We need a combined leakage and overcurrent breaker for home consumer units, the kind an electrician clips on the 35 mm rail to protect one 230 V, 50 Hz circuit. Our panel builders want 10 mA protection on 50 A circuits, and today they give up too many places for it. It gets two module places, 36 mm in all. It can be up to 105 mm high, and the closed door leaves 80 mm in front of the rail. The front has to come through the standard 46 mm window (DIN 43880), and the rail is IEC 60715.

It's a B50, rated 6 kA. It holds 56.5 A, trips within the hour at 72.5 A, ignores 150 A surges and trips at once at 250 A. On leakage it trips between 5 and 10 mA, and it must also catch pulsating DC. It switches both line and neutral, and it has to trip even if someone holds the handle up. From the front you should see whether the live contact is really closed, and whether leakage was the cause of a trip. The householder needs a test button. Keep the heat under 10 W at 50 A, with air from -25 to 40 °C. Terminals take 25 mm² cable at 2.5 Nm, and the top ones also take comb busbar pins of 4 x 1.5 mm at 17.5 to 18 mm pitch. No finger may reach anything live (IP20).

We plan 200,000 a year, and it should cost us no more than 9 euros to build. Nobody repairs these, they get replaced, so it needn't open again. Processes and suppliers are up to you.

**Design reasoning**

**What 36 mm has to hold**

The hard cases are 50 A all day under 10 W, a 6 kA fault, and a leakage of 10 mA that must release the same contacts. Two switched poles, an overload trip, a short-circuit trip and a leakage trip share two module places.

**Sharing out the two modules**

1. *Two poles side by side, with leakage parts in the gaps.* A separate leakage block would need a third module, 54 mm against 36. So each pole gets a room 15.4 mm deep, at 17.6 mm pitch to suit the comb, with a 2.2 mm partition between. The neutral needs no overload trip and only a small arc chute, which leaves its upper rear free for the circuit board.

2. *The sensing ring lies flat across both poles.* Its case is 23.6 mm across, too wide for one 15.4 mm room. It sits between the mechanism and the load terminals, and both conductors pass once through it. The height comes to 92 mm.

3. *Both poles face the same way.* Mirrored poles would need left and right pieces. Facing one way, they share handle, link, catch, contact arm, yoke, tube, core, plunger and striker. The cost aim decides this: fewer tools, each running at twice the volume.

**Contacts that open whatever the hand does**

4. *A catch between handle and contact.* A plain toggle would let a held handle keep the contacts shut. Here the handle's link pushes on a catch whose nose rests on a trip lever. When the lever turns, the catch drops and the carrier opens on its own.

5. *One spring per pole presses and opens.* Compressed 4 mm at about 3.8 N/mm, it gives 15 N. The arm's levers of 4.2 and 11.7 mm turn that into 5.5 N at the contact. The carrier swings 21° and leaves gaps of 5.5 mm (line) and 5.1 mm (neutral). The neutral arm has 10.5° of overtravel against 8.5°, so it closes first and opens last.

6. *A light latch.* Each nose presses with about 5 N on a tooth concentric with the pivot, so the load doesn't turn the lever. Two noses x 5 N x friction 0.3 x 6 mm, plus 2.4 Nmm of spring, is about 20 Nmm.

7. *The red flag is part of the line carrier,* so the window follows the contact's carrier, not the handle. If the tips weld together, the carrier stops after about 5° and the window stays more than half red.

**Three ways to trip**

8. *Overload: bimetal with a copper middle layer.* About 31 mm of 7 x 1 mm strip at 0.15 µΩm is 0.66 mΩ, or 1.7 W at 50 A. Plain bimetal near 0.78 µΩm would lose 8.6 W, almost the whole allowance. A screw at the root sets the tripping point.

9. *Short circuit: four turns of 2.8 mm wire.* They give 600 ampere-turns at 150 A and 1,000 at 250 A. At 2.95 mm pitch they take 14.6 mm of the yoke's 15.4; a fifth turn doesn't fit. The plunger moves 4.2 mm: 1.7 free, about 1.5 to unlatch, and the last 0.8 knocks the contact open.

10. *Leakage: amplifier and second solenoid.* At 10 mA, the ring's 1,000 turns deliver at most 10 µA, far too little to push a plunger against its 0.5 N spring. So a mains-fed board fires a coil of 820 turns on the same yoke and plunger. The price is that leakage protection needs a live supply and an unbroken neutral. If the neutral breaks upstream, the line stays live, so an earth lead must then feed the board. Its current passes the ring as leakage and must stay well below 5 mA; its circuit and way out have to be worked out, and it is one more wire to connect. The board is fed from the load side, so tripping cuts its coil's current.

11. *A button that pops out after leakage only.* The leakage plunger turns a release lever, which unlatches both poles and then frees the grey button. Until this is pressed in, the breaker won't latch.

12. *Test circuit.* 230 V over 12 kΩ is 19 mA, led round the ring. It is fed from the neutral's moving contact, so it is dead when the breaker is off.

**Arc, current and terminals**

13. *A chute in each pole.* Nine plates make ten gaps; at roughly 25 V each that is 250 V, below the mains peak of 325 V. Five more plates in the neutral bring it to 16 gaps and 400 V. A fault to earth bypasses the neutral, though, so its arc may last until the current's next zero; there the phase's ten gaps withstand roughly 100 V each, 1,000 V in all, while the returning voltage can swing to twice the mains peak, 650 V. Gas leaves near the rear, through the top for the line and the bottom for the neutral.

14. *One copper section, 1.2 x 7 mm,* serves for plates, bar and brackets: 50 A over 8.4 mm² is 6 A/mm². One strip thickness also serves the cost aim.

15. *Moving cages.* The screw bears on the fixed plate and draws a steel cage forward, clamping the wire behind the plate. The cage's lapped wall gives 5.1 mm of M5 thread. Mouths are 7 x 7.5 mm, and a shutter on each cage covers its edge.

16. *Rail foot.* The recess is 35.7 mm in the middle of each pole. Two acetal latches, tied by a pin, reach 2.1 mm past the recess's lower edge and pull down 2.6 mm.

**How 200,000 a year are made**

- Case, levers, carriers and buttons: injection moulding in flame-retardant glass-filled polyamide; catch, bobbin and ring case in PBT. Pieces stay open to one side, with 0.55° draft on most drawn walls; slides form the front and top openings.
- Copper strip, yokes, cages and bronze contacts: progressive dies. Copper strip bends at a radius of one thickness.
- Arc plates, bimetal and contact arms: blanking. Fibre cheeks: punching.
- Screws, cores and plungers: cold heading.
- Contact tips: pressed and sintered.
- Springs: coiling. Links and magnetic coil: wire bending.
- Case closure: four hollow brass rivets, as it never opens again. They are cheaper than screws with threads.
- Cable sizes, rigid and flexible: laser marking on the front of the load terminals' housing.

**Bought:** pivot pins 2 x 16, grooved pins 1.5 x 20, M2.5 setting screw and nut, 6 mm² copper braid.

**Order of assembly**

1. Fit latch, setting screw, handle, pins and carrier in the phase shell.
2. Lay in the welded thermal group, then the magnetic group with its terminal.
3. Add contact spring, catch, trip lever, link, handle spring and arc chute.
4. Lay on the neutral shell, which is also the phase pole's lid, and fill it likewise with the leakage solenoid and buttons. Stake the trip levers together.
5. Slide the potted ring over the two braids, then weld on the load plates; these are too wide to pass the ring.
6. Fit board and cover, rivet, tie the handles, and set the bimetal.
7. Snap on the load terminals' housing and the bottom insert, then mark the cable sizes.

**Check against the brief**

The model below still lacks the earth lead, which changes the case, and the narrower width that a row needs. The moulds must wait for both.

- Two places: met only at nominal size, 36 mm of 36; the case must be drawn narrower by its moulding tolerance. Height: met, 92 mm of 105.
- Door: met; the handle reaches about 72 mm of the 80 in mid-swing.
- Window: met, the nose is 45.2 mm of 46 at its widest, with draft. Rail: met; draft narrows the recess to 35.5 mm at one side of a pole, and a rail at the top of its tolerance measures 35.3 mm. A recess 0.3 mm smaller would leave 35.2 mm there, too tight for that rail. Nothing stops the breaker sliding along the rail, so the row needs end stops.
- Comb pins: met for one breaker, 17.6 mm pitch with 4 mm pins in 7.5 mm mouths. In a row, a 17.5 mm comb drifts 1 mm at each 36 mm breaker, so at most four fit; this too calls for a narrower case. Cable: met for rigid 25 mm², the kind in a home's fixed wiring, at most 6.6 mm thick in a 7 mm mouth. The thickest flexible 25 mm² can measure 7.8 mm and won't enter, so the breaker is marked for flexible cable up to 16 mm², which measures at most 6.3 mm. Whether that will do is a question for the buyer; if not, mouths and cages must grow. 2.5 Nm: to be tested.
- 56.5 and 72.5 A: to be tested. The strip should bend about 1.7 and 2.9 mm, a narrow band to set within.
- 150 and 250 A: to be tested; estimated trip 160 to 215 A.
- 5 to 10 mA and pulsating DC: missed while the neutral is broken upstream, until the earth lead's circuit and way out are worked out. Otherwise to be tested; set near 7 mA for AC.
- 6 kA: to be tested, also to earth, on the phase's plates alone.
- Both wires switched: met. Tripping with the handle held: provided for, friction to be tested.
- Contact window: met; the flag clears it by about 2.6 mm when open. Leakage sign: met, the grey button comes out 1.4 mm. Test button: fitted, 19 mA against 10 mA; its trip is to be tested with the board.
- Heat under 10 W: to be tested; estimated 6.3 W new, up to 9 W worn.
- -25 to 40 °C and IP20: to be tested. Air alone moves the bimetal about 1.1 mm over this range, nearly the whole 1.2 mm between 56.5 and 72.5 A. The buyer must say at what air temperature those currents apply; if over the whole range, the overload trip needs compensating.
- 200,000 a year: not shown; mould cavities and assembly times have to be worked out.
- 9 euros: not costed. Shared pieces, one strip thickness and rivets serve it.

design.py (build123d, millimetres) builds the pieces and their assembly, and ends with product, the parts list, where each made piece names the folder of its shop programs. Its other words: bodies: what moves as one, the first standing still; joins: how the copies of a body hold; joints: a tree, each at 0 in the pose drawn; stops: copies that meet at the end of a range; loops: pins that close a linkage; couples: gears, screws, belts and cables; followers: pushed along until they touch; springs: their two ends; order: each copy with the way it comes from, and how far; show: about six seconds of the product at work; stands: false if it is held, hung or bolted down; mounted: what a wall, door or bench holds; along: threaded on before the wire is fixed; pushed: stays until it is moved on; slings: cloth or cord fast to two bodies; bends: pressed aside as the other moves; in_place: wound, tied or threaded where it sits; yearly: how many are made in a year; spec: the ratings, loads, sizes and flows of such a product; tools: tool points with their payload; harnesses: wires and cables with their ends, holds and runs, cut to length. Part 1 of 3:

FILE: design.py
"""Two-module 1P+N RCBO for a 35 mm rail: B50, 10 mA type A, 6 kA, drawn switched on.

The pieces of a pole lie as they do in its open shell: x from the rail seat (the front is -x),
y up from the bottom of the product, z from the middle of the pole toward its open side.
"""
import math
from functools import cache

from build123d import *


# Case
WIDTH, HEIGHT, PITCH = 36, 92, 17.6
HALF = 7.7  # half the depth of a pole's room
OUTSIDE = (WIDTH - PITCH) / 2
WALL, DRAFT, PLAY, SEAM = 1.4, 0.55, 0.15, 0.1
BACK, SHOULDER, NOSE_LOW, NOSE_HIGH = 5.5, -44.3, 29, 74  # nose: DIN 43880
RAIL_LOW, RAIL_HIGH, RAIL_LIP = 33.6, 69.3, 1.1  # recess for a 35 mm top-hat rail, IEC 60715
STEP, RECESS = -10.4, 0.25  # edge and depth of the cooling recess in each side
RIM = 0.95  # round the side cover
INSERT_FRONT, INSERT_HIGH, TOE_BACK, TOE_HIGH, HEEL = -24.2, 8.7, -5.4, 12.7, 5
LINER = 16.8  # the housing laps inside the insert
FLOOR, TONGUE_TOP, BARB_Y = NOSE_LOW + WALL, 31.6, 3.15
NOSE = [(-60.5, NOSE_HIGH, 0.9), (-66.7, 58, 46), (-60.9, 36, 20), (-60.7, NOSE_LOW, 0.9)]
OUTLINE = [(SHOULDER, NOSE_HIGH), *NOSE, (STEP, NOSE_LOW), (STEP, TOE_HIGH), (TOE_BACK, TOE_HIGH), (TOE_BACK, HEEL),
           (BACK, HEEL, 1), (BACK, 30.8), (4, 32.5), (3.3, 32.5), (3.3, 31.5), (1.6, 31.5), (1.6, RAIL_LOW), (0, RAIL_LOW),
           (0, RAIL_HIGH), (RAIL_LIP, RAIL_HIGH), (2.3, 66, 0.4), (3.3, 66.2, 0.4), (BACK, 75), (BACK, HEIGHT, 1),
           (-42.9, HEIGHT, 0.4), (SHOULDER, 83, 80)]
PANEL = [(-32.5, HEIGHT + 1), (-32.5, 69.1, 2), (-37.9, 69.1, 2), (-37.9, 23.1, 2), (-32.5, 23.1, 2), (-32.5, -1), (STEP, -1), (STEP, HEIGHT + 1)]
RIVETS = [(-55, 71.1), (-57, 32.1), (-25.8, 49.6), (1.1, 79.9)]
RIVET_D, RIVET_WALL, RIVET_HEAD, SINK_D, SINK, BOSS = 2.5, 0.25, 3.2, 4, 1.1, 2.4
SLEEVED, SLEEVE_END = RIVETS[2], (PITCH - SEAM) / 2  # two sleeves cover this rivet and meet inside the partition, 6.3 mm from live copper
DIMPLES, DIMPLE, HOUSING_DIMPLE = [(-41.6, 79.1), (-7.7, 16.5)], 2, (-41.4, 23.3)
PHASE_DIMPLES = [(-57.1, 64.9, 1.6), (1.8, 74.8, 1.6), (-2, 22.5, 1.6), (-2, 18.4, 3.4)]
POCKET_HALF, POCKET_HIGH, POCKET_LOW, SEAL_Y = 6.8, (-62.9, 65.7), (-63.3, 44.3), 55.5
SCORE_Y, SCORE = 78, 0.25  # the fine line under the line terminals' screws
VENTS = [-8.8 + 2.8 * k for k in range(4)]
DUCT, DUCT_SLOTS = (-9, -5.9), (-4.4, -8.8, -13.2)  # the neutral's arc gas leaves at the bottom rear

# Terminals: M5, for 25 mm2 or the 4 x 1.5 pin of a comb bar
TERMINAL_Y, ACCESS_D, COLLAR = 6.8, 6.5, -41.2
STRIP_T, STRIP_W, WING_R = 1.2, 7, 0.6  # half-hard copper strip
WING, LUG = 9, 11.6  # a wing hooks under a wall and ends 4.4 mm inside the seams
PLATE_X, MOUTH, MOUTH_W = -25.9, 7, 7.5
PLATE_END = 3  # the plates end this far inside the wire mouths, beyond a fingertip
CAGE_T, CAGE_W, CAGE_H, CAGE_GAP, CAGE_LAP, CAGE_TRAVEL = 2.5, 8, 8.6, 0.3, 0.1, 6.6  # the lap holds one diameter of thread
CAGE_BACK, CAGE_GUIDE = PLATE_X + STRIP_T + MOUTH + CAGE_T, CAGE_W / 2 + CAGE_T + PLAY
SHUTTER_T, SHUTTER_W, CAGE_STOP = 0.9, 14.8, STEP + SEAM  # the open cage's shutter meets a wall
SCREW_D, SCREW_PITCH, SCREW_L, HEAD_D, HEAD_H = 5, 0.8, 12.7, 8, 2.4
CROSS_L, CROSS_W, CROSS_DEEP, SLOT_DEEP = 4.4, 1.1, 2, 1  # a PZ2 recess with a slot, its walls straight
ROOF, ROOF_T = TERMINAL_Y + CAGE_H / 2 + PLAY, 1.5  # wall over the load terminals
SHELF, SHELF_T, GUIDE_Y = HEIGHT - ROOF, 2, 84.7  # wall under the line terminals, and guides of their cages

# Mechanism: pivots with the contacts closed
HUB, PIVOT = Vector(-56.5, 55), Vector(-45, 41)
CATCH_PIN, LINK_FOOT, ARM_PIN = Vector(-54.7, 40.3), Vector(-53.85, 43), Vector(-37, 42.3)
PIN_D, PIN_L, RUN, CATCH_PEG, ARM_PEG = 2, 16, 0.2, 2, 2.6
BEAR = 0.09  # a loaded eye lies this far off its pin's centre, so that its play costs no overtravel
DRUM_R, DRUM_HALF, DRUM_ARC, CRANK, OVER_CENTRE = 7, 3.2, (0, 250), 4.7, 10
SWING = 72  # of the handle, until the carriers reach their stops; it is free to 90, which lifts the catches to relatch
TIE, TIE_D, TIE_L = Vector(-65, 64.9), 1.5, 20
TIE_HOLE, CATCH_STOP = TIE_D - 0.016, Vector(-57, 42.7)
LINK_D, LATCH_R, LATCH_AT, LATCH_LAP, RELEASE, TRIP_END = 1.5, 6, 134, 7, 11, 34
COUPLER_R, COUPLER_AT, COUPLER_D, COUPLER_END, STAKE = 4.6, 278, 2.2, 1.7, (2.8, 0.7)
KEY_W, KEY_H, KEY_R = 1.5, 1.8, 0.4  # the flats by which the coupler turns the neutral's trip lever
RELEASE_Z, CARRIER_Z, ARM_Z, LEVER_Z, LINK_Z, CARRIER_HUB = (-5.5, -3.3), (-3, -1), (-0.8, 0.8), (1, 3.3), 4.25, 3.9
LINK_TOP = LINK_Z + LINK_D / 2
CONTACT, TIP_T, OVERTRAVEL = Vector(-25.3, 45.1), 0.8, {"Phase": 8.5, "Neutral": 10.5}  # degrees; the neutral closes first
CARRIER_TOP, ARM_TOP, ARM_TAIL, SPRING_X = 43.8, 45.5, Vector(-42.4, 40.8), -41.2  # the contact spring clears the carrier through the overtravel
HANDLE_SPRING = {"wire": 0.4, "radius": 2.5, "turns": 4.75, "pitch": 0.42, "leg": 4, "tail": 8.8, "free": -140}
SPRING_EYE_AT, SPRING_Z, HOOK_L, HOOK_BEND = 42, 5.25, 4, 0.8

# Coil springs: wire, outside, active coils, free and fitted length
SPRINGS = {"Contact spring": (0.7, 4.8, 8, 14.5, 10.5), "Plunger spring": (0.2, 2.6, 8, 11.6, 7.6), "Return spring": (0.25, 2.6, 9, 9, 7.4),
           "Button spring": (0.35, 2.6, 13, 13, 9.7), "Test spring": (0.35, 2.6, 7, 7.3, 6), "Latch spring": (0.45, 3.4, 10, 13.6, 11)}
LEVER_SEAT, TRIP_SPRING, RELEASE_SPRING = 31.6, (-39.8, 2.15), (-36, -4.8)

# Trips
COIL_D, COIL_R, COIL_TURNS, COIL_PITCH, COIL_TAIL = 2.8, 5.05, 4, 2.95, 3.5
COIL_X = PLATE_X - COIL_R - COIL_D / 2
YOKE_T, YOKE_W, YOKE_LOW, YOKE_HIGH = 1, 10, 57, 72.4
COIL_LOW = (YOKE_LOW + YOKE_HIGH - COIL_TURNS * COIL_PITCH) / 2
TUBE_D, TUBE_BORE, CORE_H, SPIGOT_D, CORE_HEAD = 6.9, 5.3, 4.6, 3.4, (4.4, 0.5)
STROKE, PLUNGER_D, PLUNGER_L, PLUNGER_HOLE, STRIKER_D, STRIKER_HEAD, STRIKER_Y = 4.2, 5.05, 11.7, 4, 1.6, 4.8, 49.2
RUN_UP = 1.7  # the striker runs free, unlatches in 1.5 mm more, and with its last 0.8 mm knocks the contact open
PLUNGER_Y = YOKE_LOW + CORE_H + STROKE
TUBE_TOP = PLUNGER_Y + PLUNGER_L + 1
BOBBIN_D, WINDING_D, FLANGE_T = 8.8, 10.5, 0.8
BRACKET_TOP, ROOT, BIMETAL_T, BIMETAL_TIP = 32, (-18.5, -12.5), 1, -54.1
SETTING_X, NUT_Y, NUT_H, BRAID_D = -14.5, 27.2, 2, 2.8
ARC_PITCH, ARC_T, ARC_TAB, CHEEK_T, CHEEK_RIM = 1.8, 0.8, 3, 1, 1.6
CHUTES = {"Phase": {"plates": 9, "length": 18, "half": 6.5, "tabs": (4.5, 13.5), "vee": (2.6, 7), "place": Pos(-18.6, 50)},
          "Neutral": {"plates": 5, "length": 12, "half": 3.8, "tabs": (3.5, 8.5), "vee": (1.6, 4.5), "place": Pos(-22.4, 44.2) * Rot(0, 0, -90)}}
RUNNER_T, NEUTRAL_RUNNER = 0.8, 35.3

# Leakage sensing
PRIMARY_Y, PRIMARY_Z, PRIMARY_BEND, SENSOR_Z = 4.3, (ROOF + ROOF_T + 0.1, 27.3), 2.8, 16.3
PAD_T, PAD_W, PAD_L = 3, 2, 3.4  # the primaries' ends, compacted for welding
SENSOR_X = PLATE_X + STRIP_T + PAD_T / 2
BRACKET_X, BRACKET_WINGS = SENSOR_X + PAD_T / 2, (25.05, NOSE_LOW - 0.06)
NUT_BOSS, NUT_HALF = (BRACKET_X + STRIP_T + 0.05, NUT_Y - 1.3, STEP + 0.5, NOSE_LOW + 0.5), 4.4  # its front anchors the bracket
RING, RING_H, RING_WRAP, CASE_T, POTTING_T = (7.8, 9.8), 4.5, 0.6, 0.9, 2
TROUGH, RING_TOP = (RING[0] - RING_WRAP - 0.3, RING[1] + RING_WRAP + 0.4), CASE_T + RING_H + 2 * RING_WRAP
BOARD_X, BOARD_Y, BOARD_Z, BOARD_T = (-22, -1.7), (48.5, 78.5), -4.5, 1.2
BOARD_POSTS = [(-3.2, 50), (-3.3, 77.2), (-20.9, 50.5)]
BOARD_PADS = {"J1": (17.6, 24.6), "L1": (2.5, 22.4), "J2": (1.9, 13.2), "J3": (2.5, 27)}  # from the board's corner

# Buttons and rail latch
TEST_Y, TEST_W, TEST_H, TEST_FACE = 69.3, 11.2, 4.6, -64.7
TEST_TRAVEL, TEST_SEAT, TEST_NOTCH = 2.15, -57.4, (-56.6, -52.3, 1.6)
LEAF_X, LEAF_Y, LEAF_T, LEAF_W, LEAF_BEND, LEAF_RIB = -48.3, (51, 72), 0.15, 4, 0.45, 1.2
TEST_GAP, TEST_T, TEST_BEND = 2.5, 0.4, 1.2
TEST_X = LEAF_X + LEAF_T + TEST_GAP
RESET_Y, RESET_H = 37.2, 5
RESET_W, RESET_POP, RESET_SKIRT, RESET_STOP, RESET_LUG = 9.6, 1.4, -57, -52.3, -54
RESET_SEAT, RESET_SPRING_Y, LEG_TOP, HOOK_R, HOOK_LAP, TOOTH_AT = -51.1, 36.8, 35.9, 10, 17, 188
LATCH_TRAVEL, LATCH_SPRING_X, LATCH_LUG, LATCH_TIE = 2.6, -2.9, 27.5, Vector(2.4, 28.5)

# Far ends of the coil springs
FITTED = {name: sizes[-1] for name, sizes in SPRINGS.items()}
CONTACT_SEAT, LEVER_TOP = ARM_TOP + FITTED["Contact spring"], LEVER_SEAT + FITTED["Return spring"]
LATCH_SEAT, RESET_CUP = LATCH_LUG - FITTED["Latch spring"], RESET_SEAT - FITTED["Button spring"]
CORE_CUP, TEST_CUP = FITTED["Plunger spring"] - STROKE, TEST_SEAT - FITTED["Test spring"]

# The room in each shell
TUB = [(-59.6, 34.5), (-54.6, 34.5, BOSS), (-54.6, FLOOR), (-WALL, FLOOR), (-WALL, RAIL_HIGH + WALL), (3, RAIL_HIGH + WALL), (4.1, 75.2), (4.1, 77.5),
       (-1.3, 77.5, 2.3), (-1.3, 82.3, 2.3), (4.1, 82.3), (4.1, HEIGHT - WALL), (COLLAR, HEIGHT - WALL), (COLLAR, 79),
       (-42.9, 77), (-42.9, 72.6), (-52.6, 72.6), (-52.6, 68.7, 2.3), (TEST_SEAT, 68.7), (TEST_SEAT, 72.6), (-59.5, 72.6),
       (-61.5, 66.2), (-58, 63.2), (-56.7, 63.2), (-56.7, 55), (-58.3, 48.2), (-59, 48.2), (-61.8, 44.2), (-59.6, 36)]
LATCH_ROOM = [(-9, NOSE_LOW), (-9, 14.1), (-3.7, 14.1), (-3.7, 6.4), (4.1, 6.4), (4.1, NOSE_LOW)]


def polar(centre, radius, angle):
    return centre + Vector(radius, 0).rotate(Axis.Z, angle)


def bearing(start, end):
    return math.degrees(math.atan2(end.Y - start.Y, end.X - start.X))


def turned(point, centre, angle):
    return centre + (point - centre).rotate(Axis.Z, angle)


def joint_of(first, first_arm, second, second_arm):
    """Where two arms meet, to the left of the line from the first pivot to the second."""
    span = (second - first).length
    lean = math.degrees(math.acos((first_arm**2 + span**2 - second_arm**2) / (2 * first_arm * span)))
    return polar(first, first_arm, bearing(first, second) + lean)


LINK_HEAD = polar(HUB, CRANK, bearing(HUB, LINK_FOOT) - OVER_CENTRE)
LINK_L = (LINK_FOOT - LINK_HEAD).length
COUPLER = polar(PIVOT, COUPLER_R, COUPLER_AT)
SPRING_EYE = polar(HUB, math.hypot(HANDLE_SPRING["radius"], HANDLE_SPRING["leg"]), SPRING_EYE_AT)
SPRING_TURN = SPRING_EYE_AT + math.degrees(math.atan2(HANDLE_SPRING["leg"], HANDLE_SPRING["radius"]))
OPEN = (bearing(PIVOT, LINK_FOOT) - bearing(PIVOT, joint_of(PIVOT, (LINK_FOOT - PIVOT).length, turned(LINK_HEAD, HUB, SWING), LINK_L))) % 360


def catch_drop(handle):
    """How far a freed catch turns on its open carrier, with the handle at this angle."""
    head = turned(turned(LINK_HEAD, HUB, handle), PIVOT, OPEN)
    foot = joint_of(head, LINK_L, CATCH_PIN, (LINK_FOOT - CATCH_PIN).length)
    return bearing(CATCH_PIN, foot) - bearing(CATCH_PIN, LINK_FOOT)


def line(corners, close=False):
    """Straight lines through the corners; a third number rounds its corner."""
    points = [c if isinstance(c, Vector) else Vector(*c[:2]) for c in corners]
    radii = [c[2] if isinstance(c, tuple) and len(c) > 2 else 0 for c in corners]
    return rounded(points, radii, close)


def rounded(points, radii, close=False):
    stops = []
    for before, here, after, radius in zip([points[-1], *points], points, [*points[1:], points[0]], radii):
        back, on = (before - here).normalized(), (after - here).normalized()
        half = math.radians(back.get_angle(on)) / 2
        reach = radius and radius / math.tan(half)
        crown = radius and here + (back + on).normalized() * (radius / math.sin(half) - radius)
        stops.append((here + back * reach, crown, here + on * reach))
    edges = []
    for (start, crown, end), following in zip(stops, stops[1:] + stops[:close]):
        if crown:
            edges.append(Edge.make_three_point_arc(start, crown, end))
        edges.append(Edge.make_line(end, following[0]))
    return Wire(edges)


def profile(corners):
    face = Face(line(corners, close=True))
    return face if face.normal_at().Z > 0 else -face


def oblong(x0, y0, x1, y1, radius=0):
    return profile([(x0, y0, radius), (x1, y0, radius), (x1, y1, radius), (x0, y1, radius)])


def disc(centre, radius):
    return Pos(*centre) * Face(Wire.make_circle(radius))


def eye(pin, d, side):
    """A running hole for a pin that bears on its upper (1) or lower (-1) side."""
    return disc(pin - (0, side * BEAR), (d + RUN) / 2)


def sector(centre, inner, outer, start, end):
    arcs = [[polar(centre, r, a) for a in (start, (start + end) / 2, end)] for r in (outer, inner)]
    return Face(Wire([Edge.make_three_point_arc(*arcs[0]), Edge.make_line(arcs[0][2], arcs[1][2]),
                      Edge.make_three_point_arc(*arcs[1][::-1]), Edge.make_line(arcs[1][0], arcs[0][0])]))


def prism(sketch, low, high, lean=DRAFT, true_at=0):
    """An extrusion that narrows upward by its draft, and has the sketch's size at true_at."""
    solid = Solid.extrude(Pos(0, 0, low) * sketch.face(), (0, 0, high - low))
    sides = [face for face in solid.faces() if abs(face.normal_at().Z) < 0.5]
    return solid.draft(sides, Plane.XY.offset(true_at), lean) if lean else solid


def slab(sketch, low, high):
    return prism(sketch, low, high, 0)


def rib(x0, y0, x1, y1, top=HALF, true_at=0):
    return prism(oblong(x0, y0, x1, y1), -HALF - 0.2, top, true_at=true_at)


def notch(x0, y0, x1, y1, bottom=-HALF):
    return prism(oblong(x0, y0, x1, y1), bottom, OUTSIDE, -DRAFT, min(bottom + 3, 0))


def post(x0, y0, x1, y1, end):
    """A rib that hangs from a pole's lid."""
    return prism(oblong(x0, y0, x1, y1), end, HALF + 0.2, -DRAFT, end)


INWARD = Plane((0, 0, 0), (0, 0, -1), (1, 0, 0))  # from the front toward the rail


def from_front(sketch, depth, lean=DRAFT):
    """A core that enters from the front as far as x = depth; the sketch is in (-z, y)."""
    return INWARD * prism(sketch, -72, depth, lean, depth)


def from_top(sketch, lean=3, depth=WALL + 0.2):
    """A core in the top wall; the sketch is in (x, z)."""
    return Plane.XZ * prism(sketch, -HEIGHT - 5, depth - HEIGHT, lean, -HEIGHT + WALL)


def strip(path, thickness, width, radius=None):
    """Strip that is bent along the path of its middle, with this inside radius."""
    bend = (radius or thickness) + thickness / 2
    middle = line([path[0], *[(*corner, bend) for corner in path[1:-1]], path[-1]])
    section = Plane(middle @ 0, (0, 0, 1), middle % 0) * Face.make_rect(width, thickness)
    return Solid.sweep(section, middle)


def rod(path, diameter, radius):
    middle = rounded([Vector(*point) for point in path], [0, *[radius] * (len(path) - 2), 0])
    return Solid.sweep(Face(Wire.make_circle(diameter / 2, Plane(middle @ 0, z_dir=middle % 0))), middle)


def turning(section):
    """A round piece about z, from its half section in (radius, z)."""
    return Solid.revolve(Plane.XZ * profile(section), 360, Axis.Z)


# ---------------------------------------------------------------- case


def lens(grow=0):
    """The test button's outline, seen from the front."""
    w, h = TEST_W / 2 + grow, TEST_H / 2 + grow
    crown = h + 0.55
    return profile([(-w, TEST_Y - 0.7 - grow), (0, TEST_Y - crown, 7), (w, TEST_Y - 0.7 - grow),
                    (w, TEST_Y + 0.7 + grow), (0, TEST_Y + crown, 7), (-w, TEST_Y + 0.7 + grow)])


def reset_outline(grow=0):
    w, h = RESET_W / 2 + grow, RESET_H / 2 + grow
    return oblong(-w, RESET_Y - h, w, RESET_Y + h, 0.6 + grow)


def access_hole():
    """The screwdriver's way to a terminal screw, along x."""
    r = ACCESS_D / 2
    return Plane.YZ * turning([(0, -72), (r + 1.85, -72), (r + 1.55, -44.5), (r + 0.05, -43.2), (r, COLLAR + 0.1), (0, COLLAR + 0.1)])


def score(left, right, top):
    """A stretch of the fine line on the shoulder."""
    return INWARD * slab(oblong(left, SCORE_Y, right, top), SHOULDER - 1, SHOULDER + SCORE)


@cache
def front_openings(pole):
    """What the front slide forms in a shell."""
    inner = HALF + 1 if pole == "Phase" else POCKET_HALF
    floor_side = POCKET_HALF if pole == "Phase" else HALF
    with BuildSketch() as pocket:
        add(profile([(-70, 71.7), POCKET_HIGH, polar(HUB, DRUM_R - 0.1, 105), HUB, polar(HUB, DRUM_R - 0.1, 240), POCKET_LOW, (-70, 35)]))
        add(disc(HUB, DRUM_R), mode=Mode.SUBTRACT)
        add(profile([(-64, SEAL_Y - 0.8), (-62.8, SEAL_Y - 0.6), (-62.8, SEAL_Y + 0.6), (-64, SEAL_Y + 0.8)]))
    with BuildPart() as cores:
        add(slab(pocket.sketch, -OUTSIDE, OUTSIDE))
        add(from_front(oblong(-inner, 40, floor_side, 66.5), HUB.X), mode=Mode.INTERSECT)
        add(from_front(oblong(-DRUM_HALF - PLAY, HUB.Y - DRUM_R - PLAY, DRUM_HALF + PLAY, HUB.Y + DRUM_R + PLAY), HUB.X))
        add(Pos(0, HEIGHT - TERMINAL_Y) * access_hole())
        if pole == "Phase":
            add(from_front(oblong(-5, 38.9, 0, 40.9), -60, 2))
        else:
            add(from_front(lens(PLAY), -59.4))
            add(from_front(reset_outline(PLAY), -59.4))
    return cores.part


@cache
def top_openings(pole):
    """What the top slide forms: wire mouth, groove and arc vents."""
    mouth, head = PLATE_X + STRIP_T, PLATE_X - SCREW_L
    cores = [from_top(oblong(mouth, -MOUTH_W / 2, mouth + MOUTH, MOUTH_W / 2, 0.8), 12),
             from_top(oblong(head, -6.3, head + 2, 6.3), depth=0.4)]  # blind, as conductors are clamped only in the cage
    return cores + [from_top(oblong(x, -3.5, x + 1.4, 6)) for x in VENTS if pole == "Phase"]


def tub(back, top, seat):
    """What both shells share: walls, seats for the mechanism and the terminal, and rivet holes."""
    with BuildSketch() as room:
        add(profile(TUB))
        add(disc(HUB, DRUM_R - 1.2))
        add(oblong(-64, 50, -61.8, 60), mode=Mode.SUBTRACT)
    yoke = COIL_X - YOKE_W / 2 - PLAY, YOKE_LOW - YOKE_T - PLAY, COIL_X + YOKE_W / 2 + PLAY, YOKE_HIGH + YOKE_T + PLAY
    with BuildPart() as shell:
        add(prism(profile(OUTLINE), back, top))
        for face in (room.sketch, profile(LATCH_ROOM)):
            add(prism(face, -HALF, OUTSIDE, -DRAFT), mode=Mode.SUBTRACT)
        # Shelf, back stop and guide of the line terminal
        add([rib(-42, SHELF - SHELF_T, CAGE_STOP + 0.5, SHELF), rib(CAGE_STOP, SHELF - SHELF_T, CAGE_STOP + 1.1, HEIGHT - 1)])
        add(notch(PLATE_X - PLAY, SHELF - 3, PLATE_X + STRIP_T + PLAY, SHELF + 1, -STRIP_W / 2 - PLAY), mode=Mode.SUBTRACT)
        add(notch(PLATE_X, SHELF - 1, PLATE_X + STRIP_T + 1.9, SHELF + 1, -STRIP_W / 2), mode=Mode.SUBTRACT)  # for the tip of a comb's pin
        add(rib(-39, GUIDE_Y, CAGE_STOP + 0.5, GUIDE_Y + 1.1, -CAGE_GUIDE))
        # Seat of the yoke, which shuts the tube in under the shelf
        add(rib(yoke[0] - 1.1, yoke[1] - 1.1, yoke[2] + 2.3, yoke[3] + 1.8, -STRIP_W / 2 - PLAY))
        add(notch(*yoke), mode=Mode.SUBTRACT)
        # Seat of the contact spring, and walls that part the solenoid from the spring and the contacts
        add([rib(SPRING_X - 3.8, seat, SPRING_X + 3, seat + 1.3), rib(SPRING_X - 3.8, 52, SPRING_X - 2.6, seat + 0.5, 3),
             rib(SPRING_X - 3, 54, SPRING_X + 3, seat + 0.5, -2.6), rib(SPRING_X + 2.5, 52, SPRING_X + 3.45, seat + 1.3)])
        low, high, end = 54.3, YOKE_LOW - YOKE_T - CORE_HEAD[1] - PLAY, PLATE_X - PLAY
        screen = [(COIL_X + 1.1, low), (-27.3, low), (end, 55.45), (end, 56.6), (end - 1, 56.6), (end - 1, 55.9), (end - 1.6, high), (COIL_X + 1.1, high)]
        add([rib(SPRING_X + 3, low, COIL_X - 1.1, high), prism(profile(screen), -HALF - 0.2, HALF)])
        # Stops of the handle spring's tail and the open carrier, and the pivots' bosses
        add(prism(Pos(HUB) * Rot(0, 0, SPRING_TURN + 270) * oblong(2.7, 7.2, 4.3, 9), -HALF - 0.2, HALF, true_at=HALF - 0.5))
        stop = oblong(-52.5, CARRIER_TOP + 0.03, -50.5, CARRIER_TOP + 4.2).rotate(Axis(PIVOT, (0, 0, 1)), -OPEN)
        add(prism(stop, -HALF - 0.2, CARRIER_Z[1] - 0.1, true_at=CARRIER_Z[0]))
        add(prism(disc(HUB, 2.1), -HALF - 0.2, -DRUM_HALF - 0.3))
        add(prism(disc(PIVOT, 2.7), -HALF - 0.2, RELEASE_Z[0] - 0.1))
        add(pin_holes(), mode=Mode.SUBTRACT)
        # Slots for the bracket, the housing's tongue and the insert's barb and tab
        add([notch(BRACKET_X - 0.05, 28, BRACKET_X + STRIP_T + 0.5, 31, -STRIP_W / 2 - PLAY), notch(SHOULDER - 0.1, 28, SHOULDER + 2, 31),
             notch(TOE_BACK - 1, 10.8, TOE_BACK + 0.75, TOE_HIGH), notch(TOE_BACK - 1.35, 12, TOE_BACK, TOE_HIGH + 1.5)], mode=Mode.SUBTRACT)
        add([prism(disc(at, RIVET_D / 2 + 0.1), back, top, -DRAFT, back) for at in RIVETS if at != SLEEVED], mode=Mode.SUBTRACT)
        # Spring seat, stop and guides of the rail latch
        x, seat = LATCH_SPRING_X, LATCH_SEAT
        add([rib(x - 3, seat - 1.2, -1.05, seat), rib(x - 3, seat - 0.5, x - 1.9, seat + 6), rib(x - 2.5, seat - 0.5, x + 1, seat + 3, -1.9),
             rib(1.65, 23.2, 4.5, 27 - LATCH_TRAVEL)])
        add([notch(-1.05, 4, 1.65, 7), notch(RAIL_LIP - PLAY, 28, 4.15, 35)], mode=Mode.SUBTRACT)
    return shell.part


def lid_ribs():
    """What a lid carries to hold the pole under it."""
    under, over_link = SHELF - SHELF_T, LINK_TOP + 0.2
    with BuildPart() as ribs:
        # Guide of the terminal, and ribs that take the screw's torque off the shelf's free edge
        add(post(-39, GUIDE_Y, CAGE_STOP - 0.3, GUIDE_Y + 0.9, CAGE_GUIDE))
        add([post(x0, under - 1.2, x1, under - 0.03, 6) for x0, x1 in ((-40, -27.2), (-22, -11))])
        add(post(PLATE_X, under, PLATE_X + STRIP_T, SHELF - 0.2, STRIP_W / 2 + PLAY))
        add([post(BRACKET_X - 1.2, FLOOR, BRACKET_X + 0.5, FLOOR + 1.2, 5),
             post(BRACKET_X + 0.1, NOSE_LOW + 0.6, BRACKET_X + 1.5, FLOOR + 1.3, STRIP_W / 2 + PLAY)])
        add(post(SPRING_X - 0.8, CONTACT_SEAT - 3, SPRING_X + 0.8, CONTACT_SEAT - 0.5, 2.6))
        add(prism(disc(HUB, 2), over_link, HALF + 0.2, -DRAFT, HALF))
        add(prism(disc(PIVOT, 2.2), LEVER_Z[1] + PLAY, HALF + 0.2, -DRAFT, HALF))
        # Ribs over the whole sweep of the catch's hub and of the link
        add([slab(sector(PIVOT, 8.8, 10, 152, 190), over_link, HALF + 0.2), post(-57.4, 48.3, -50.2, 49.5, over_link)])
        add(post(LATCH_SPRING_X - 0.7, 18, LATCH_SPRING_X + 0.7, 21, 1.9))
        add(seam_lip(FLOOR + 0.2, 47))
    return ribs.part


def seam_lip(low, high):
    """Stands behind the seam that faces the rail."""
    return post(-WALL - 1, low, -WALL - 0.05, high, 5.7)


def chute_box(pole):
    """The room that an arc chute takes in its pole."""
    box = (CHUTES[pole]["place"] * profile(cheek_outline(pole))).bounding_box()
    return box.min.X - PLAY, box.min.Y - PLAY, box.max.X + PLAY, box.max.Y + PLAY


def pin_holes():
    return [slab(disc(at, PIN_D / 2 + 0.03), -PIN_L / 2 - 0.1, PIN_L / 2 + 0.1) for at in (HUB, PIVOT)]


@cache
def make_phase_shell():
    front, low, rear, high = chute_box("Phase")
    x, y = SLEEVED
    with BuildPart() as shell:
        add(tub(-OUTSIDE, HALF, CONTACT_SEAT))
        # Barrier with the middle rivet's sleeve
        add(prism(profile([(x + BOSS + 1.1, y - BOSS + 1), (x + BOSS + 1.1, SHELF - 0.5), (x + BOSS, SHELF - 0.5), (x + BOSS, y + BOSS),
                           (x - BOSS, y + BOSS, BOSS - 0.1), (x - BOSS, y - BOSS, BOSS - 0.1), (x + BOSS, y - BOSS)]), -HALF - 0.2, HALF))
        add(slab(disc(SLEEVED, BOSS - 0.1), HALF, SLEEVE_END))
        add(prism(disc(SLEEVED, RIVET_D / 2 + 0.05), -OUTSIDE, OUTSIDE, -DRAFT, -OUTSIDE), mode=Mode.SUBTRACT)
        # Seats of the arc chute and the setting nut
        add([rib(x0, 58, x0 + 1.2, 64, -5.5) for x0 in (front - 1.2, rear)])
        add([rib(x0, high, x0 + 3, high + 1.15) for x0 in (-19, -13, -7)])
        add(rib(-19, low - 1.15, -4, low, -5.5))
        add(prism(oblong(*NUT_BOSS), -NUT_HALF, NUT_HALF))
        add([notch(SETTING_X - 2.6, NUT_Y, SETTING_X + 2.6, NUT_Y + NUT_H + 0.1, -3),
             notch(SETTING_X - 1.35, 25, SETTING_X + 1.35, 31, -1.35)], mode=Mode.SUBTRACT)
        # Outer face
        dimples = [(*at, SINK_D) for at in DIMPLES] + PHASE_DIMPLES
        with BuildPart(mode=Mode.PRIVATE) as pads:
            add([slab(disc(at, d / 2 + 0.9), -HALF - 0.2, DIMPLE + 0.9 - OUTSIDE) for *at, d in dimples if at[1] > 70 or at[0] < -7])
            add(slab(profile(OUTLINE), -OUTSIDE, 0), mode=Mode.INTERSECT)
        add(pads.part)
        add([slab(disc(at, d / 2), -OUTSIDE, (DIMPLE if at[1] > 70 or at[0] < -7 else 0.7) - OUTSIDE) for *at, d in dimples], mode=Mode.SUBTRACT)
        add([slab(disc(at, SINK_D / 2), -OUTSIDE, SINK - OUTSIDE) for at in RIVETS], mode=Mode.SUBTRACT)
        add([slab(oblong(-70, 20, STEP, 99), -OUTSIDE, RECESS - OUTSIDE), slab(sector(PIVOT, 5.9, 7.2, 27, 73), -OUTSIDE, -HALF + 0.1),
             slab(disc((-63, SEAL_Y), 0.55), -OUTSIDE, -POCKET_HALF + 0.1)], mode=Mode.SUBTRACT)
        add([front_openings("Phase"), *top_openings("Phase"), score(-OUTSIDE, 0, SCORE_Y + SCORE)], mode=Mode.SUBTRACT)
    return shell.part


def cover_outline(grow=0):
    """The side cover lies inside a rim round the nose, which gives way to two rivets."""
    nose = profile([(SHOULDER + 5, NOSE_HIGH), *NOSE, (SHOULDER + 5, NOSE_LOW)])
    with BuildSketch() as cover:
        add(nose)
        offset(amount=grow - RIM - SEAM, kind=Kind.INTERSECTION)
        with Locations(*[(x, y + side * 2) for (x, y), side in zip(RIVETS, (1, -1))]):  # through the rim
            Rectangle(2 * (BOSS + grow), 5)
        add(oblong(SHOULDER - grow, 0, 9, 99))
    return cover.sketch


def cover_pads(grow=0):
    """Thickenings under the cover's counterbores and dimples."""
    pads = [slab(disc(at, BOSS + grow), HALF - 0.5 - grow, HALF + 0.1) for at in RIVETS if at != SLEEVED]
    return pads + [slab(disc(at, SINK_D / 2 + 0.9 + grow), OUTSIDE - DIMPLE - 0.9 - grow, HALF + 0.1) for at in DIMPLES]


def reset_guides():
    """Roof, floor and side of the reset button's way, and the cup of its spring, whose cheeks stop both legs."""
    low, high, y, back = RESET_Y - RESET_H / 2 - PLAY, RESET_Y + RESET_H / 2 + 0.2, RESET_SPRING_Y, RESET_SEAT + 1.1
    return [rib(-61.3, high, RESET_SKIRT - 0.2, high + 1.1, 5), rib(-55.6, low - 1.15, back - 0.5, low, 5),
            rib(-56.5, low - 0.5, RESET_STOP + 0.5, LEG_TOP, -RESET_W / 2 - 0.1), rib(RESET_SEAT, FLOOR - 0.5, back, y + 2.3, 5),
            rib(RESET_STOP, low - 0.5, back - 0.5, y - 1.4, 5), rib(RESET_STOP, y + 1.4, back - 0.5, y + 2.3, 1.4),
            rib(RESET_STOP, y - 1.8, back - 0.5, y + 1.8, -1.45)]


def test_guides():
    """Guide of the test button's stem, the rib that the leaf clips on, and the seats of leaf and contact."""
    x, y, edge = LEAF_X + LEAF_T, LEAF_Y[0], LEAF_W / 2
    return [rib(-53.4, 68.6, -50.4, 69.8, 3.2), rib(-51.6, 69, -50.4, 73, 3.2), rib(-52, 65.7, -50.4, 66.95, 3.2), rib(-52, 66.5, -50.4, 69, -3.05),
            rib(x, y + 0.9, x + LEAF_RIB, y + 5, edge), rib(x - 1.2, y - 1.6, x + 1.4, y - PLAY, edge), rib(x - 0.6, y - 1, x + 1.8, y + 4, -edge - 0.1),
            rib(TEST_X + TEST_T + 0.03, 68, TEST_X + 1.7, 73, edge), rib(TEST_X - 0.6, 68, TEST_X + 1, 69.2, -edge - 0.1),
            rib(TEST_X - 1.2, 59, TEST_X - 0.08, 60.5, edge)]


def button_posts():
    """What the side cover carries to keep the buttons in, and their springs and contacts seated."""
    x, y, edge = RESET_LUG - RESET_POP, RESET_SPRING_Y, LEAF_W / 2 + 0.1
    return [post(x - 1.3, LEG_TOP + PLAY, x, 37.9, 3.4), post(x - 1.3, 34.8, RESET_STOP - 0.2, LEG_TOP + 0.4, RESET_W / 2 + 0.1),
            post(RESET_STOP - 0.5, y - 1.25, RESET_STOP + 0.5, LEG_TOP + 0.4, RESET_W / 2 + 0.1), post(RESET_STOP, y - 1.25, RESET_SEAT - 0.1, y + 1.25, 1.45),
            post(TEST_NOTCH[1] - 2, 67.1, TEST_NOTCH[1], 68.45, TEST_NOTCH[2] + PLAY),
            post(LEAF_X - 0.3, LEAF_Y[0] - 2, LEAF_X + 1.2, LEAF_Y[0] + 0.6, edge), post(TEST_X - 0.4, 63, TEST_X + 0.8, 64.5, edge)]


@cache
def make_neutral_shell():
    x0, x1 = TRIP_SPRING[0], RELEASE_SPRING[0]
    with BuildPart() as shell:
        add(tub(HALF - PITCH, OUTSIDE, CONTACT_SEAT + TEST_T))
        # Lid of the phase pole
        with Locations((0, 0, -PITCH)):
            low = chute_box("Phase")[1]
            add([lid_ribs(), seam_lip(46, 70), post(-19, low - 1.15, -4, low, 5.5), post(SETTING_X - 1.2, NOSE_LOW + 0.4, SETTING_X + 1.2, FLOOR + 0.3, 1.4)])
            add(pin_holes(), mode=Mode.SUBTRACT)
        end = math.degrees((COUPLER_D / 2) / COUPLER_R)
        coupler_slot = sector(PIVOT, COUPLER_R - 1.3, COUPLER_R + 1.3, COUPLER_AT - TRIP_END - end, COUPLER_AT + end + 4)
        tie_slot = Pos(LATCH_TIE) * oblong(-1, -1 - LATCH_TRAVEL, 1, 1.1, 0.8)
        add([slab(slot, -OUTSIDE - 1, -HALF + 0.1) for slot in (coupler_slot, tie_slot, disc(SLEEVED, BOSS + 0.02))], mode=Mode.SUBTRACT)
        # Pockets of the return springs
        add([rib(x0 - 2.4, FLOOR - 0.5, x1 + 2.4, LEVER_SEAT, 4, -5), rib(x0 - 2.4, FLOOR, x0 - 1.45, 33.2, 4),
             rib(x0 + 1.45, FLOOR, x1 - 1.45, 33.2, 4), rib(x1 + 1.45, FLOOR, x1 + 2.4, 33.2, -3)])
        add([rib(x - 1.8, FLOOR, x + 1.8, 32.7, z - 1.45) for x, z in (TRIP_SPRING, RELEASE_SPRING)])
        add([*reset_guides(), *test_guides()])
        add(notch(TEST_X - 1, CONTACT_SEAT - 0.8, SPRING_X - 2.3, CONTACT_SEAT + 1.9, -LEAF_W / 2 - 0.1), mode=Mode.SUBTRACT)
        # Seat of the arc chute, the wall between it and the board, and the board's seats
        front, low, rear, high = chute_box("Neutral")
        add([rib(front - 1.1, low - 1.1, rear + 1.1, BOARD_Y[0] - 0.6, -STRIP_W / 2 - PLAY), rib(-23, BOARD_Y[0] - 1.25, -1, BOARD_Y[0] - 0.2)])
        add([notch(front, low, rear, high, -CHUTES["Neutral"]["half"] - CHEEK_T - 0.1), notch(front + 0.8, low + 0.8, rear - 0.8, high - 0.8)], mode=Mode.SUBTRACT)
        add([rib(BOARD_X[0] - 0.8, y, -1, y + 1.5, BOARD_Z) for y in (BOARD_Y[0] - 0.5, BOARD_Y[1] - 1)])
        # Walls on both sides of the neutral bar, duct for the arc gas, and ways for the wires
        add([rib(x, y, x + 1, SHELF - 0.5) for x, y in ((PLATE_X - 1.1, 56), (SLEEVED[0] + BOSS + PLAY, BOARD_Y[0] - 1.25))])
        add(rib(DUCT[1], TOE_HIGH + 1.2, DUCT[1] + 1.1, FLOOR - 0.5))
        add([slab(cover_outline(SEAM), HALF, OUTSIDE + 1), *cover_pads(SEAM)], mode=Mode.SUBTRACT)
        add([notch(DUCT[0] + 0.1, y - 1, DUCT[1] - 0.1, y + 2, -4.5) for y in (TOE_HIGH, NOSE_LOW)], mode=Mode.SUBTRACT)
        add([notch(BRACKET_X + STRIP_T, 28, -12, 31, 3.8), notch(-20, 46.5, -12, 49, 4.9), notch(-24, 58, -22, 68, 4), notch(-27.5, 60.5, -25.5, 67.5, 5.7)],
            mode=Mode.SUBTRACT)
        add([front_openings("Neutral"), *top_openings("Neutral"), score(0, PITCH, SCORE_Y + SCORE), score(0, SCORE, SHELF)], mode=Mode.SUBTRACT)
    return shell.part


@cache
def make_side_cover():
    with BuildPart() as cover:
        add([slab(cover_outline(), HALF, OUTSIDE), *cover_pads()])
        add(slab(profile(OUTLINE), 0, OUTSIDE), mode=Mode.INTERSECT)
        add([lid_ribs(), *button_posts(), prism(disc(SLEEVED, BOSS), -SLEEVE_END, HALF, -DRAFT)])
        add([post(x - 1, LEVER_SEAT + 0.1, x + 1, 32.9, z + 1.45) for x, z in (TRIP_SPRING, RELEASE_SPRING)])
        # Ribs that hold the arc chute down and shut the wires off from the arc
        front, _, rear, _ = chute_box("Neutral")
        add([post(x, FLOOR + 0.2, x + 1, BOARD_Y[0] - 1.4, CHUTES["Neutral"]["half"] + CHEEK_T + 0.1) for x in (front + 1.1, rear - 1.3)])
        add([prism(disc(at, 1), BOARD_Z + BOARD_T + 0.1, HALF + 0.2, -DRAFT) for at in BOARD_POSTS])
        add([*pin_holes(), slab(profile(PANEL), OUTSIDE - RECESS, OUTSIDE)], mode=Mode.SUBTRACT)
        add([slab(disc(at, SINK_D / 2), OUTSIDE - DIMPLE, OUTSIDE) for at in DIMPLES], mode=Mode.SUBTRACT)
        with Locations(*[(*at, OUTSIDE) for at in RIVETS]):
            CounterBoreHole(RIVET_D / 2 + 0.1, SINK_D / 2, SINK, 3)
        add(prism(disc(SLEEVED, RIVET_D / 2 + 0.05), -OUTSIDE, OUTSIDE, -DRAFT, -OUTSIDE), mode=Mode.SUBTRACT)
    return cover.part


def along_x(sketch, end, lean=DRAFT, start=-46):
    """A wall of the terminal housing, drawn toward the back; the sketch is in (y, z)."""
    return Plane.YZ * prism(sketch, start, end, lean, -40)


def wire_mouths():
    x = PLATE_X + STRIP_T
    return [prism(oblong(x, y - MOUTH_W / 2, x + MOUTH, y + MOUTH_W / 2, 0.8), -1, WALL + 0.3, 12, WALL) for y in (PITCH / 2, -PITCH / 2)]


def dovetail(low=-5, high=WALL + 0.4, neck=1.85, reach=3.6):
    """Ties the housing's bottom to the insert; the plain sizes are the housing's notch."""
    half = [(INSERT_FRONT + 0.5, neck), (INSERT_FRONT - 0.5, neck), (INSERT_FRONT - 0.5 - reach, neck + reach / 2, 0.5)]
    return slab(profile(half + [(x, -y, *radius) for x, y, *radius in half[::-1]]), low, high)


def plate_slots():
    """Where the load plates stand in the roof of their pockets."""
    half = STRIP_W / 2 + PLAY
    return [prism(oblong(PLATE_X - 0.1, y - half, PLATE_X + STRIP_T + 0.1, y + half), ROOF - 0.3, SENSOR_Z + 1, -1, ROOF) for y in (PITCH / 2, -PITCH / 2)]


def housing_dimple():
    return Plane.XZ * slab(disc(HOUSING_DIMPLE, SINK_D / 2), -WIDTH, 0.8 - WIDTH / 2)


@cache
def make_terminal_housing():
    """Drawn as it stands in the product."""
    side, guide, groove = WIDTH / 2, CAGE_GUIDE, TERMINAL_Y - CAGE_H / 2 + PLAY
    with BuildPart() as housing:
        add(along_x(oblong(-side, 0, side - RECESS, NOSE_LOW - PLAY), STEP - SEAM))
        add(along_x(oblong(-side + 1.7, WALL, side - 1.7, 35), 0, -DRAFT, SHOULDER + 1.5), mode=Mode.SUBTRACT)
        # Liners that guide the cages and lap the insert's seams; the shutters run under them
        add([along_x(oblong(s * (PITCH / 2 + guide - PLAY), groove, s * (side - 1), ROOF + 0.5), CAGE_BACK) for s in (1, -1)])
        rebate = [(20, -5), (20, INSERT_HIGH - 0.1), (LINER, INSERT_HIGH - 0.1), (LINER, groove + 0.05)]
        add(along_x(profile(rebate + [(-y, z) for y, z in rebate[::-1]]), 0, -DRAFT, INSERT_FRONT), mode=Mode.SUBTRACT)
        # Collar of the screws, barrier, roof and the corner guides that take the screws' torque
        add(along_x(oblong(-side + 1, 1, side - 1, ROOF + 0.5), COLLAR, 0))
        add([along_x(oblong(-0.8, 0.9, 0.8, SENSOR_Z - 0.3), INSERT_FRONT), along_x(oblong(-0.8, 2, 0.8, SENSOR_Z - 0.3), CAGE_BACK - 0.2)])
        add(along_x(oblong(-side + 0.8, ROOF, side - 0.8, ROOF + ROOF_T), STEP - SEAM))
        add([along_x(oblong(guide - PITCH / 2, z0, PITCH / 2 - guide, z1), INSERT_FRONT) for z0, z1 in ((groove, groove + 1.5), (ROOF - 1.4, ROOF + 0.6))])
        front = profile([(SHOULDER, 35), (SHOULDER, 9, 80), (-42.9, 0, 0.8), (-40, 0), (-40, -2), (-50, -2), (-50, 35)])
        add(Plane.XZ * slab(front, -20, 20), mode=Mode.SUBTRACT)
        lean = Plane((-40, RECESS - side, 0), (1, math.tan(math.radians(DRAFT)), 0), (math.tan(math.radians(DRAFT)), -1, 0))
        add(lean * slab(Pos(40, 0) * profile(PANEL), 0, 2), mode=Mode.SUBTRACT)
        add([housing_dimple(), dovetail(), *plate_slots()], mode=Mode.SUBTRACT)
        # Tongues, with barbs near the middle, clear of the bimetal, where the front wall can give
        barb = profile([(SHOULDER + x, z) for x, z in ((0.2, TONGUE_TOP), (-0.8, 30.7), (-0.8, FLOOR + 0.1), (0, FLOOR + 0.1), (0, 29), (1.2, 29), (1.2, TONGUE_TOP))])
        add([Plane.XZ * slab(oblong(SHOULDER, 28, SHOULDER + 1.2, FLOOR - 0.1), y - HALF + PLAY, y + HALF - PLAY) for y in (PITCH / 2, -PITCH / 2)])
        add([Plane.XZ * slab(barb, y - 1.9, y + 1.9) for y in (BARB_Y, -BARB_Y)])
        add([*wire_mouths(), *[Pos(0, y, TERMINAL_Y) * access_hole() for y in (PITCH / 2, -PITCH / 2)]], mode=Mode.SUBTRACT)
    return housing.part


@cache
def make_bottom_insert():
    """Drawn as it stands in the product."""
    side, front, back = WIDTH / 2, INSERT_FRONT + SEAM, TOE_BACK - SEAM
    with BuildPart() as insert:
        add(prism(oblong(front, RECESS + PLAY - side, STEP + 1, side - RECESS - PLAY), 0.2, INSERT_HIGH - SEAM, true_at=4))
        add(prism(oblong(STEP + SEAM, -side, back, side), 0.2, TOE_HIGH - SEAM, true_at=4))
        add(Plane.XZ * slab(profile([(-12, 0.2), (-8.8, 0.2, 2.5), (back + 0.2, 4.3), (0, 4.3), (0, -2), (-12, -2)]), -20, 20), mode=Mode.SUBTRACT)
        with BuildPart(mode=Mode.SUBTRACT):
            add(prism(oblong(-30, SEAM - LINER, back - 1.2, LINER - SEAM), 0, 15, -DRAFT, 4))
            add(Plane.XZ * slab(profile([(-30, WALL), (-9.4, WALL, 1.2), (-5, 6.5), (-5, 16), (-30, 16)]), -20, 20), mode=Mode.INTERSECT)
        # Stop of the cages, dovetail for the housing, tabs and snap barbs for the shells
        add([dovetail(0.2, WALL - 0.1, 1.8, 3), *[slab(oblong(back - 1.2, y - 1, back - 0.05, y + 1), 12, TOE_HIGH + 0.85) for y in (15, -15)]])
        add(prism(oblong(CAGE_STOP, 1 - side, CAGE_STOP + 1.1, side - 1), 1, TOE_HIGH - SEAM, true_at=4))
        barb = profile([(back - 0.5, 10.9), (back + 0.8, 10.9), (back + 0.8, 11.2), (back - 0.5, 12.5)])
        add([Plane.XZ * slab(barb, y - 3, y + 3) for y in (4.5, -4.5)])
        add(wire_mouths(), mode=Mode.SUBTRACT)
        # The neutral's arc vents
        add([prism(oblong(CAGE_STOP + 1.1, y - 1.6, CAGE_STOP + 2.6, y + 1.6), 0, TOE_HIGH, -DRAFT, 4) for y in DUCT_SLOTS], mode=Mode.SUBTRACT)
    return insert.part


def make_rivet():
    r, bore, grip = RIVET_D / 2, RIVET_D / 2 - RIVET_WALL, WIDTH / 2 - SINK
    head = [(r, grip), (RIVET_HEAD / 2, grip), (RIVET_HEAD / 2, grip + 0.4, 0.2), (bore, grip + 0.4, 0.3)]
    with BuildPart() as rivet:
        add(turning(head + [(c[0], -c[1], *c[2:]) for c in head[::-1]]))
    return rivet.part


# ---------------------------------------------------------------- mechanism


def make_handle():
    bar = [(-67.9, 65.4, 1.2), (-65.8, 66.7, 1.5), (-63.2, 66.1), (-64.25, 62.1)]
    web = [(-66.5, 64.4), (-63.25, 65.8), polar(HUB, DRUM_R + 0.2, 106.5), polar(HUB, DRUM_R + 0.2, 124), polar(HUB, DRUM_R + 0.2, 139), (-64, 62.1)]
    with BuildSketch() as drum:
        add([disc(HUB, CRANK + 1.7), sector(HUB, 4, DRUM_R, *DRUM_ARC)])
        add(profile([polar(HUB, r, a) for r, a in ((6, 112), (7.6, 112), (7.6, 137), (6, 137))]))
        add(oblong(-64, SEAL_Y - 0.7, -62.8, SEAL_Y + 0.7), mode=Mode.SUBTRACT)
    with BuildPart() as handle:
        add([prism(drum.sketch, 0, DRUM_HALF), prism(profile(web), 0, POCKET_HALF - 0.2), prism(profile(bar), 0, PITCH / 2 - SEAM)])
        add(slab(sector(HUB, 2.3, 5.2, 68, 235), 0.8, DRUM_HALF), mode=Mode.SUBTRACT)
        mirror(about=Plane.XY)
        with BuildSketch():
            add([eye(HUB, PIN_D, -1), eye(LINK_HEAD, LINK_D, 1), disc(turned(SPRING_EYE, HUB, -3.5), 0.5), disc(TIE, TIE_HOLE / 2)])
        extrude(amount=PITCH, both=True, mode=Mode.SUBTRACT)
    return handle.part


LINK_PATH = [(*tuple(LINK_HEAD)[:2], -0.8), (*tuple(LINK_HEAD)[:2], LINK_Z), (*tuple(LINK_FOOT)[:2], LINK_Z), (*tuple(LINK_FOOT)[:2], -0.8)]
LINK_BEND = 1.5


def make_link():
    with BuildPart() as link:
        add(rod(LINK_PATH, LINK_D, LINK_BEND))
    return link.part


def beside_coupler(distance):
    return polar(PIVOT, COUPLER_R, COUPLER_AT + 2 * math.degrees(math.asin(distance / 2 / COUPLER_R)))

def make_carrier(pole):
    lug = turned(ARM_TAIL, ARM_PIN, OVERTRAVEL[pole])
    spur = beside_coupler((COUPLER_END if pole == "Phase" else COUPLER_D) / 2 + 0.9)
    with BuildPart() as carrier:
        with BuildSketch(Plane.XY.offset(CARRIER_Z[0])):
            add(profile([(-56, 39.3), (-47.3, 39.3), (-46, 38.4), (-44, 38.4), (-34.5, 39.9, 2), (-34.5, CARRIER_TOP, 1.2),
                         (-54, CARRIER_TOP, 3), (-57, 43.3)]))
            add([disc(CATCH_PIN, 2), disc(CATCH_STOP, 0.8)])
            add([disc(spur, 0.9), profile([spur + (0.9, 0), (-40.3, 39.5), (-42.9, 39.5), spur - (0.6, -0.6)])])
            if pole == "Phase":
                add(sector(PIVOT, 10, 14.7, 177, 191))
        extrude(amount=CARRIER_Z[1] - CARRIER_Z[0])
        add(slab(disc(PIVOT, CARRIER_HUB / 2), RELEASE_Z[0], CARRIER_Z[0]))  # a long hub, so that it doesn't cock
        add(slab(eye(PIVOT, PIN_D, 1), RELEASE_Z[0], CARRIER_Z[1]), mode=Mode.SUBTRACT)
        with BuildSketch(Plane.XY.offset(CARRIER_Z[1])):
            add([disc(ARM_PIN, ARM_PEG / 2), disc(lug - (0, 0.9), 0.9)])
            add(disc(CATCH_STOP, 0.8))  # keeps the lifted catch short of dead centre
        extrude(amount=ARM_Z[1] + 0.1 - CARRIER_Z[1])
        add(prism(disc(CATCH_PIN, CATCH_PEG / 2), CARRIER_Z[1], LINK_Z))
        if pole == "Phase":  # the position flag
            add(prism(sector(PIVOT, 13.7, 14.6, 177.5, 190.5), CARRIER_Z[1], 5.5, true_at=5.5))
    return carrier.part


def make_catch():
    """The link pushes 1 mm or more past its peg, so it drops wherever the handle is held. Its hub reaches the lid's rib."""
    nose = polar(PIVOT, LATCH_R, LATCH_AT - LATCH_LAP / 2)
    with BuildPart() as catch:
        with BuildSketch(Plane.XY.offset(ARM_Z[0])):
            add(profile([CATCH_PIN + (1.2, -1.5), polar(PIVOT, 5.5, 152), nose, (*tuple(turned(nose, CATCH_PIN, 14))[:2], 0.8),
                         (*tuple(LINK_FOOT + (-1.3, 1.8))[:2], 1.5), CATCH_PIN + (-1.7, 0.9)]))
            add(disc(CATCH_PIN, 2))
            add([disc(PIVOT, LATCH_R + 0.02), eye(LINK_FOOT, LINK_D, -1)], mode=Mode.SUBTRACT)
        extrude(amount=ARM_Z[1] - ARM_Z[0])
        add(prism(disc(CATCH_PIN - (0, BEAR), 1.85), ARM_Z[1], LINK_TOP, true_at=ARM_Z[1]))
        add(slab(eye(CATCH_PIN, CATCH_PEG, 1), ARM_Z[0], LINK_TOP), mode=Mode.SUBTRACT)
    return catch.part


NOSE_R = 1.2  # the levers' round noses under the striker
STRIKE, RELEASE_STRIKE = Vector(COIL_X - 0.8, STRIKER_Y - NOSE_R - RUN_UP), Vector(COIL_X - 1.6, STRIKER_Y - NOSE_R - 0.02)
TAIL = Vector(-53, BRACKET_TOP + BIMETAL_T + 1.3)


def lever_arm(spring_x, nose):
    """Hub, spring seat and the arm that the striker hits, as the trip lever and the release lever have them."""
    arm = [(PIVOT.X, LEVER_TOP), (spring_x + 1.4, LEVER_TOP), (-33.2, 42.4, 2), nose + (1.15, -0.3), nose + (-1.1, 0.4),
           (-36.5, 42.6, 2), (PIVOT.X, 42.6)]
    return [disc(PIVOT, 2.6), disc(nose, NOSE_R), profile(arm)]


def spring_nib(x, z):
    """Stands in the end of a return spring."""
    return slab(oblong(x - 0.7, LEVER_TOP - 1.2, x + 0.7, LEVER_TOP + 1, 0.6), z - 0.7, z + 0.7)


def trip_lever():
    """Its tooth is concentric with the pivot, so the catch's load doesn't turn it."""
    tooth = [polar(PIVOT, r, LATCH_AT + LATCH_LAP / 2 + a) for r, a in ((6.5, 0), (5.6, 0), (3.9, -18), (3.9, -28), (6.5, -22))]
    with BuildPart() as lever:
        with BuildSketch(Plane.XY.offset(LEVER_Z[0])):
            add([*lever_arm(TRIP_SPRING[0], STRIKE), disc(COUPLER, 2), sector(PIVOT, 2, LATCH_R + 0.2, LATCH_AT - 27, LATCH_AT + 6)])
            add(profile([COUPLER - (1.9, 0), COUPLER + (1.7, 0.5), (-42.8, 40), (-47.3, 40.5)]))
            add(disc(PIVOT, (PIN_D + RUN) / 2), mode=Mode.SUBTRACT)
        extrude(amount=LEVER_Z[1] - LEVER_Z[0])
        with BuildSketch(Plane.XY.offset(LEVER_Z[0])):
            add(profile(tooth))
            add(disc(PIVOT, LATCH_R), mode=Mode.INTERSECT)
        extrude(amount=ARM_Z[0] - LEVER_Z[0])
    return lever.part


def coupler_key(play=0):
    w, h = (KEY_W - play) / 2, (KEY_H - play) / 2
    return Pos(COUPLER) * oblong(-w, -h, w, h, KEY_R)


def staked_key():
    """Staking swells the key to fill its hole, and forms the head."""
    seat, top = PITCH + LEVER_Z[0], PITCH + LEVER_Z[1]
    return slab(coupler_key(), seat, top) + slab(disc(COUPLER, STAKE[0] / 2), top, top + STAKE[1])
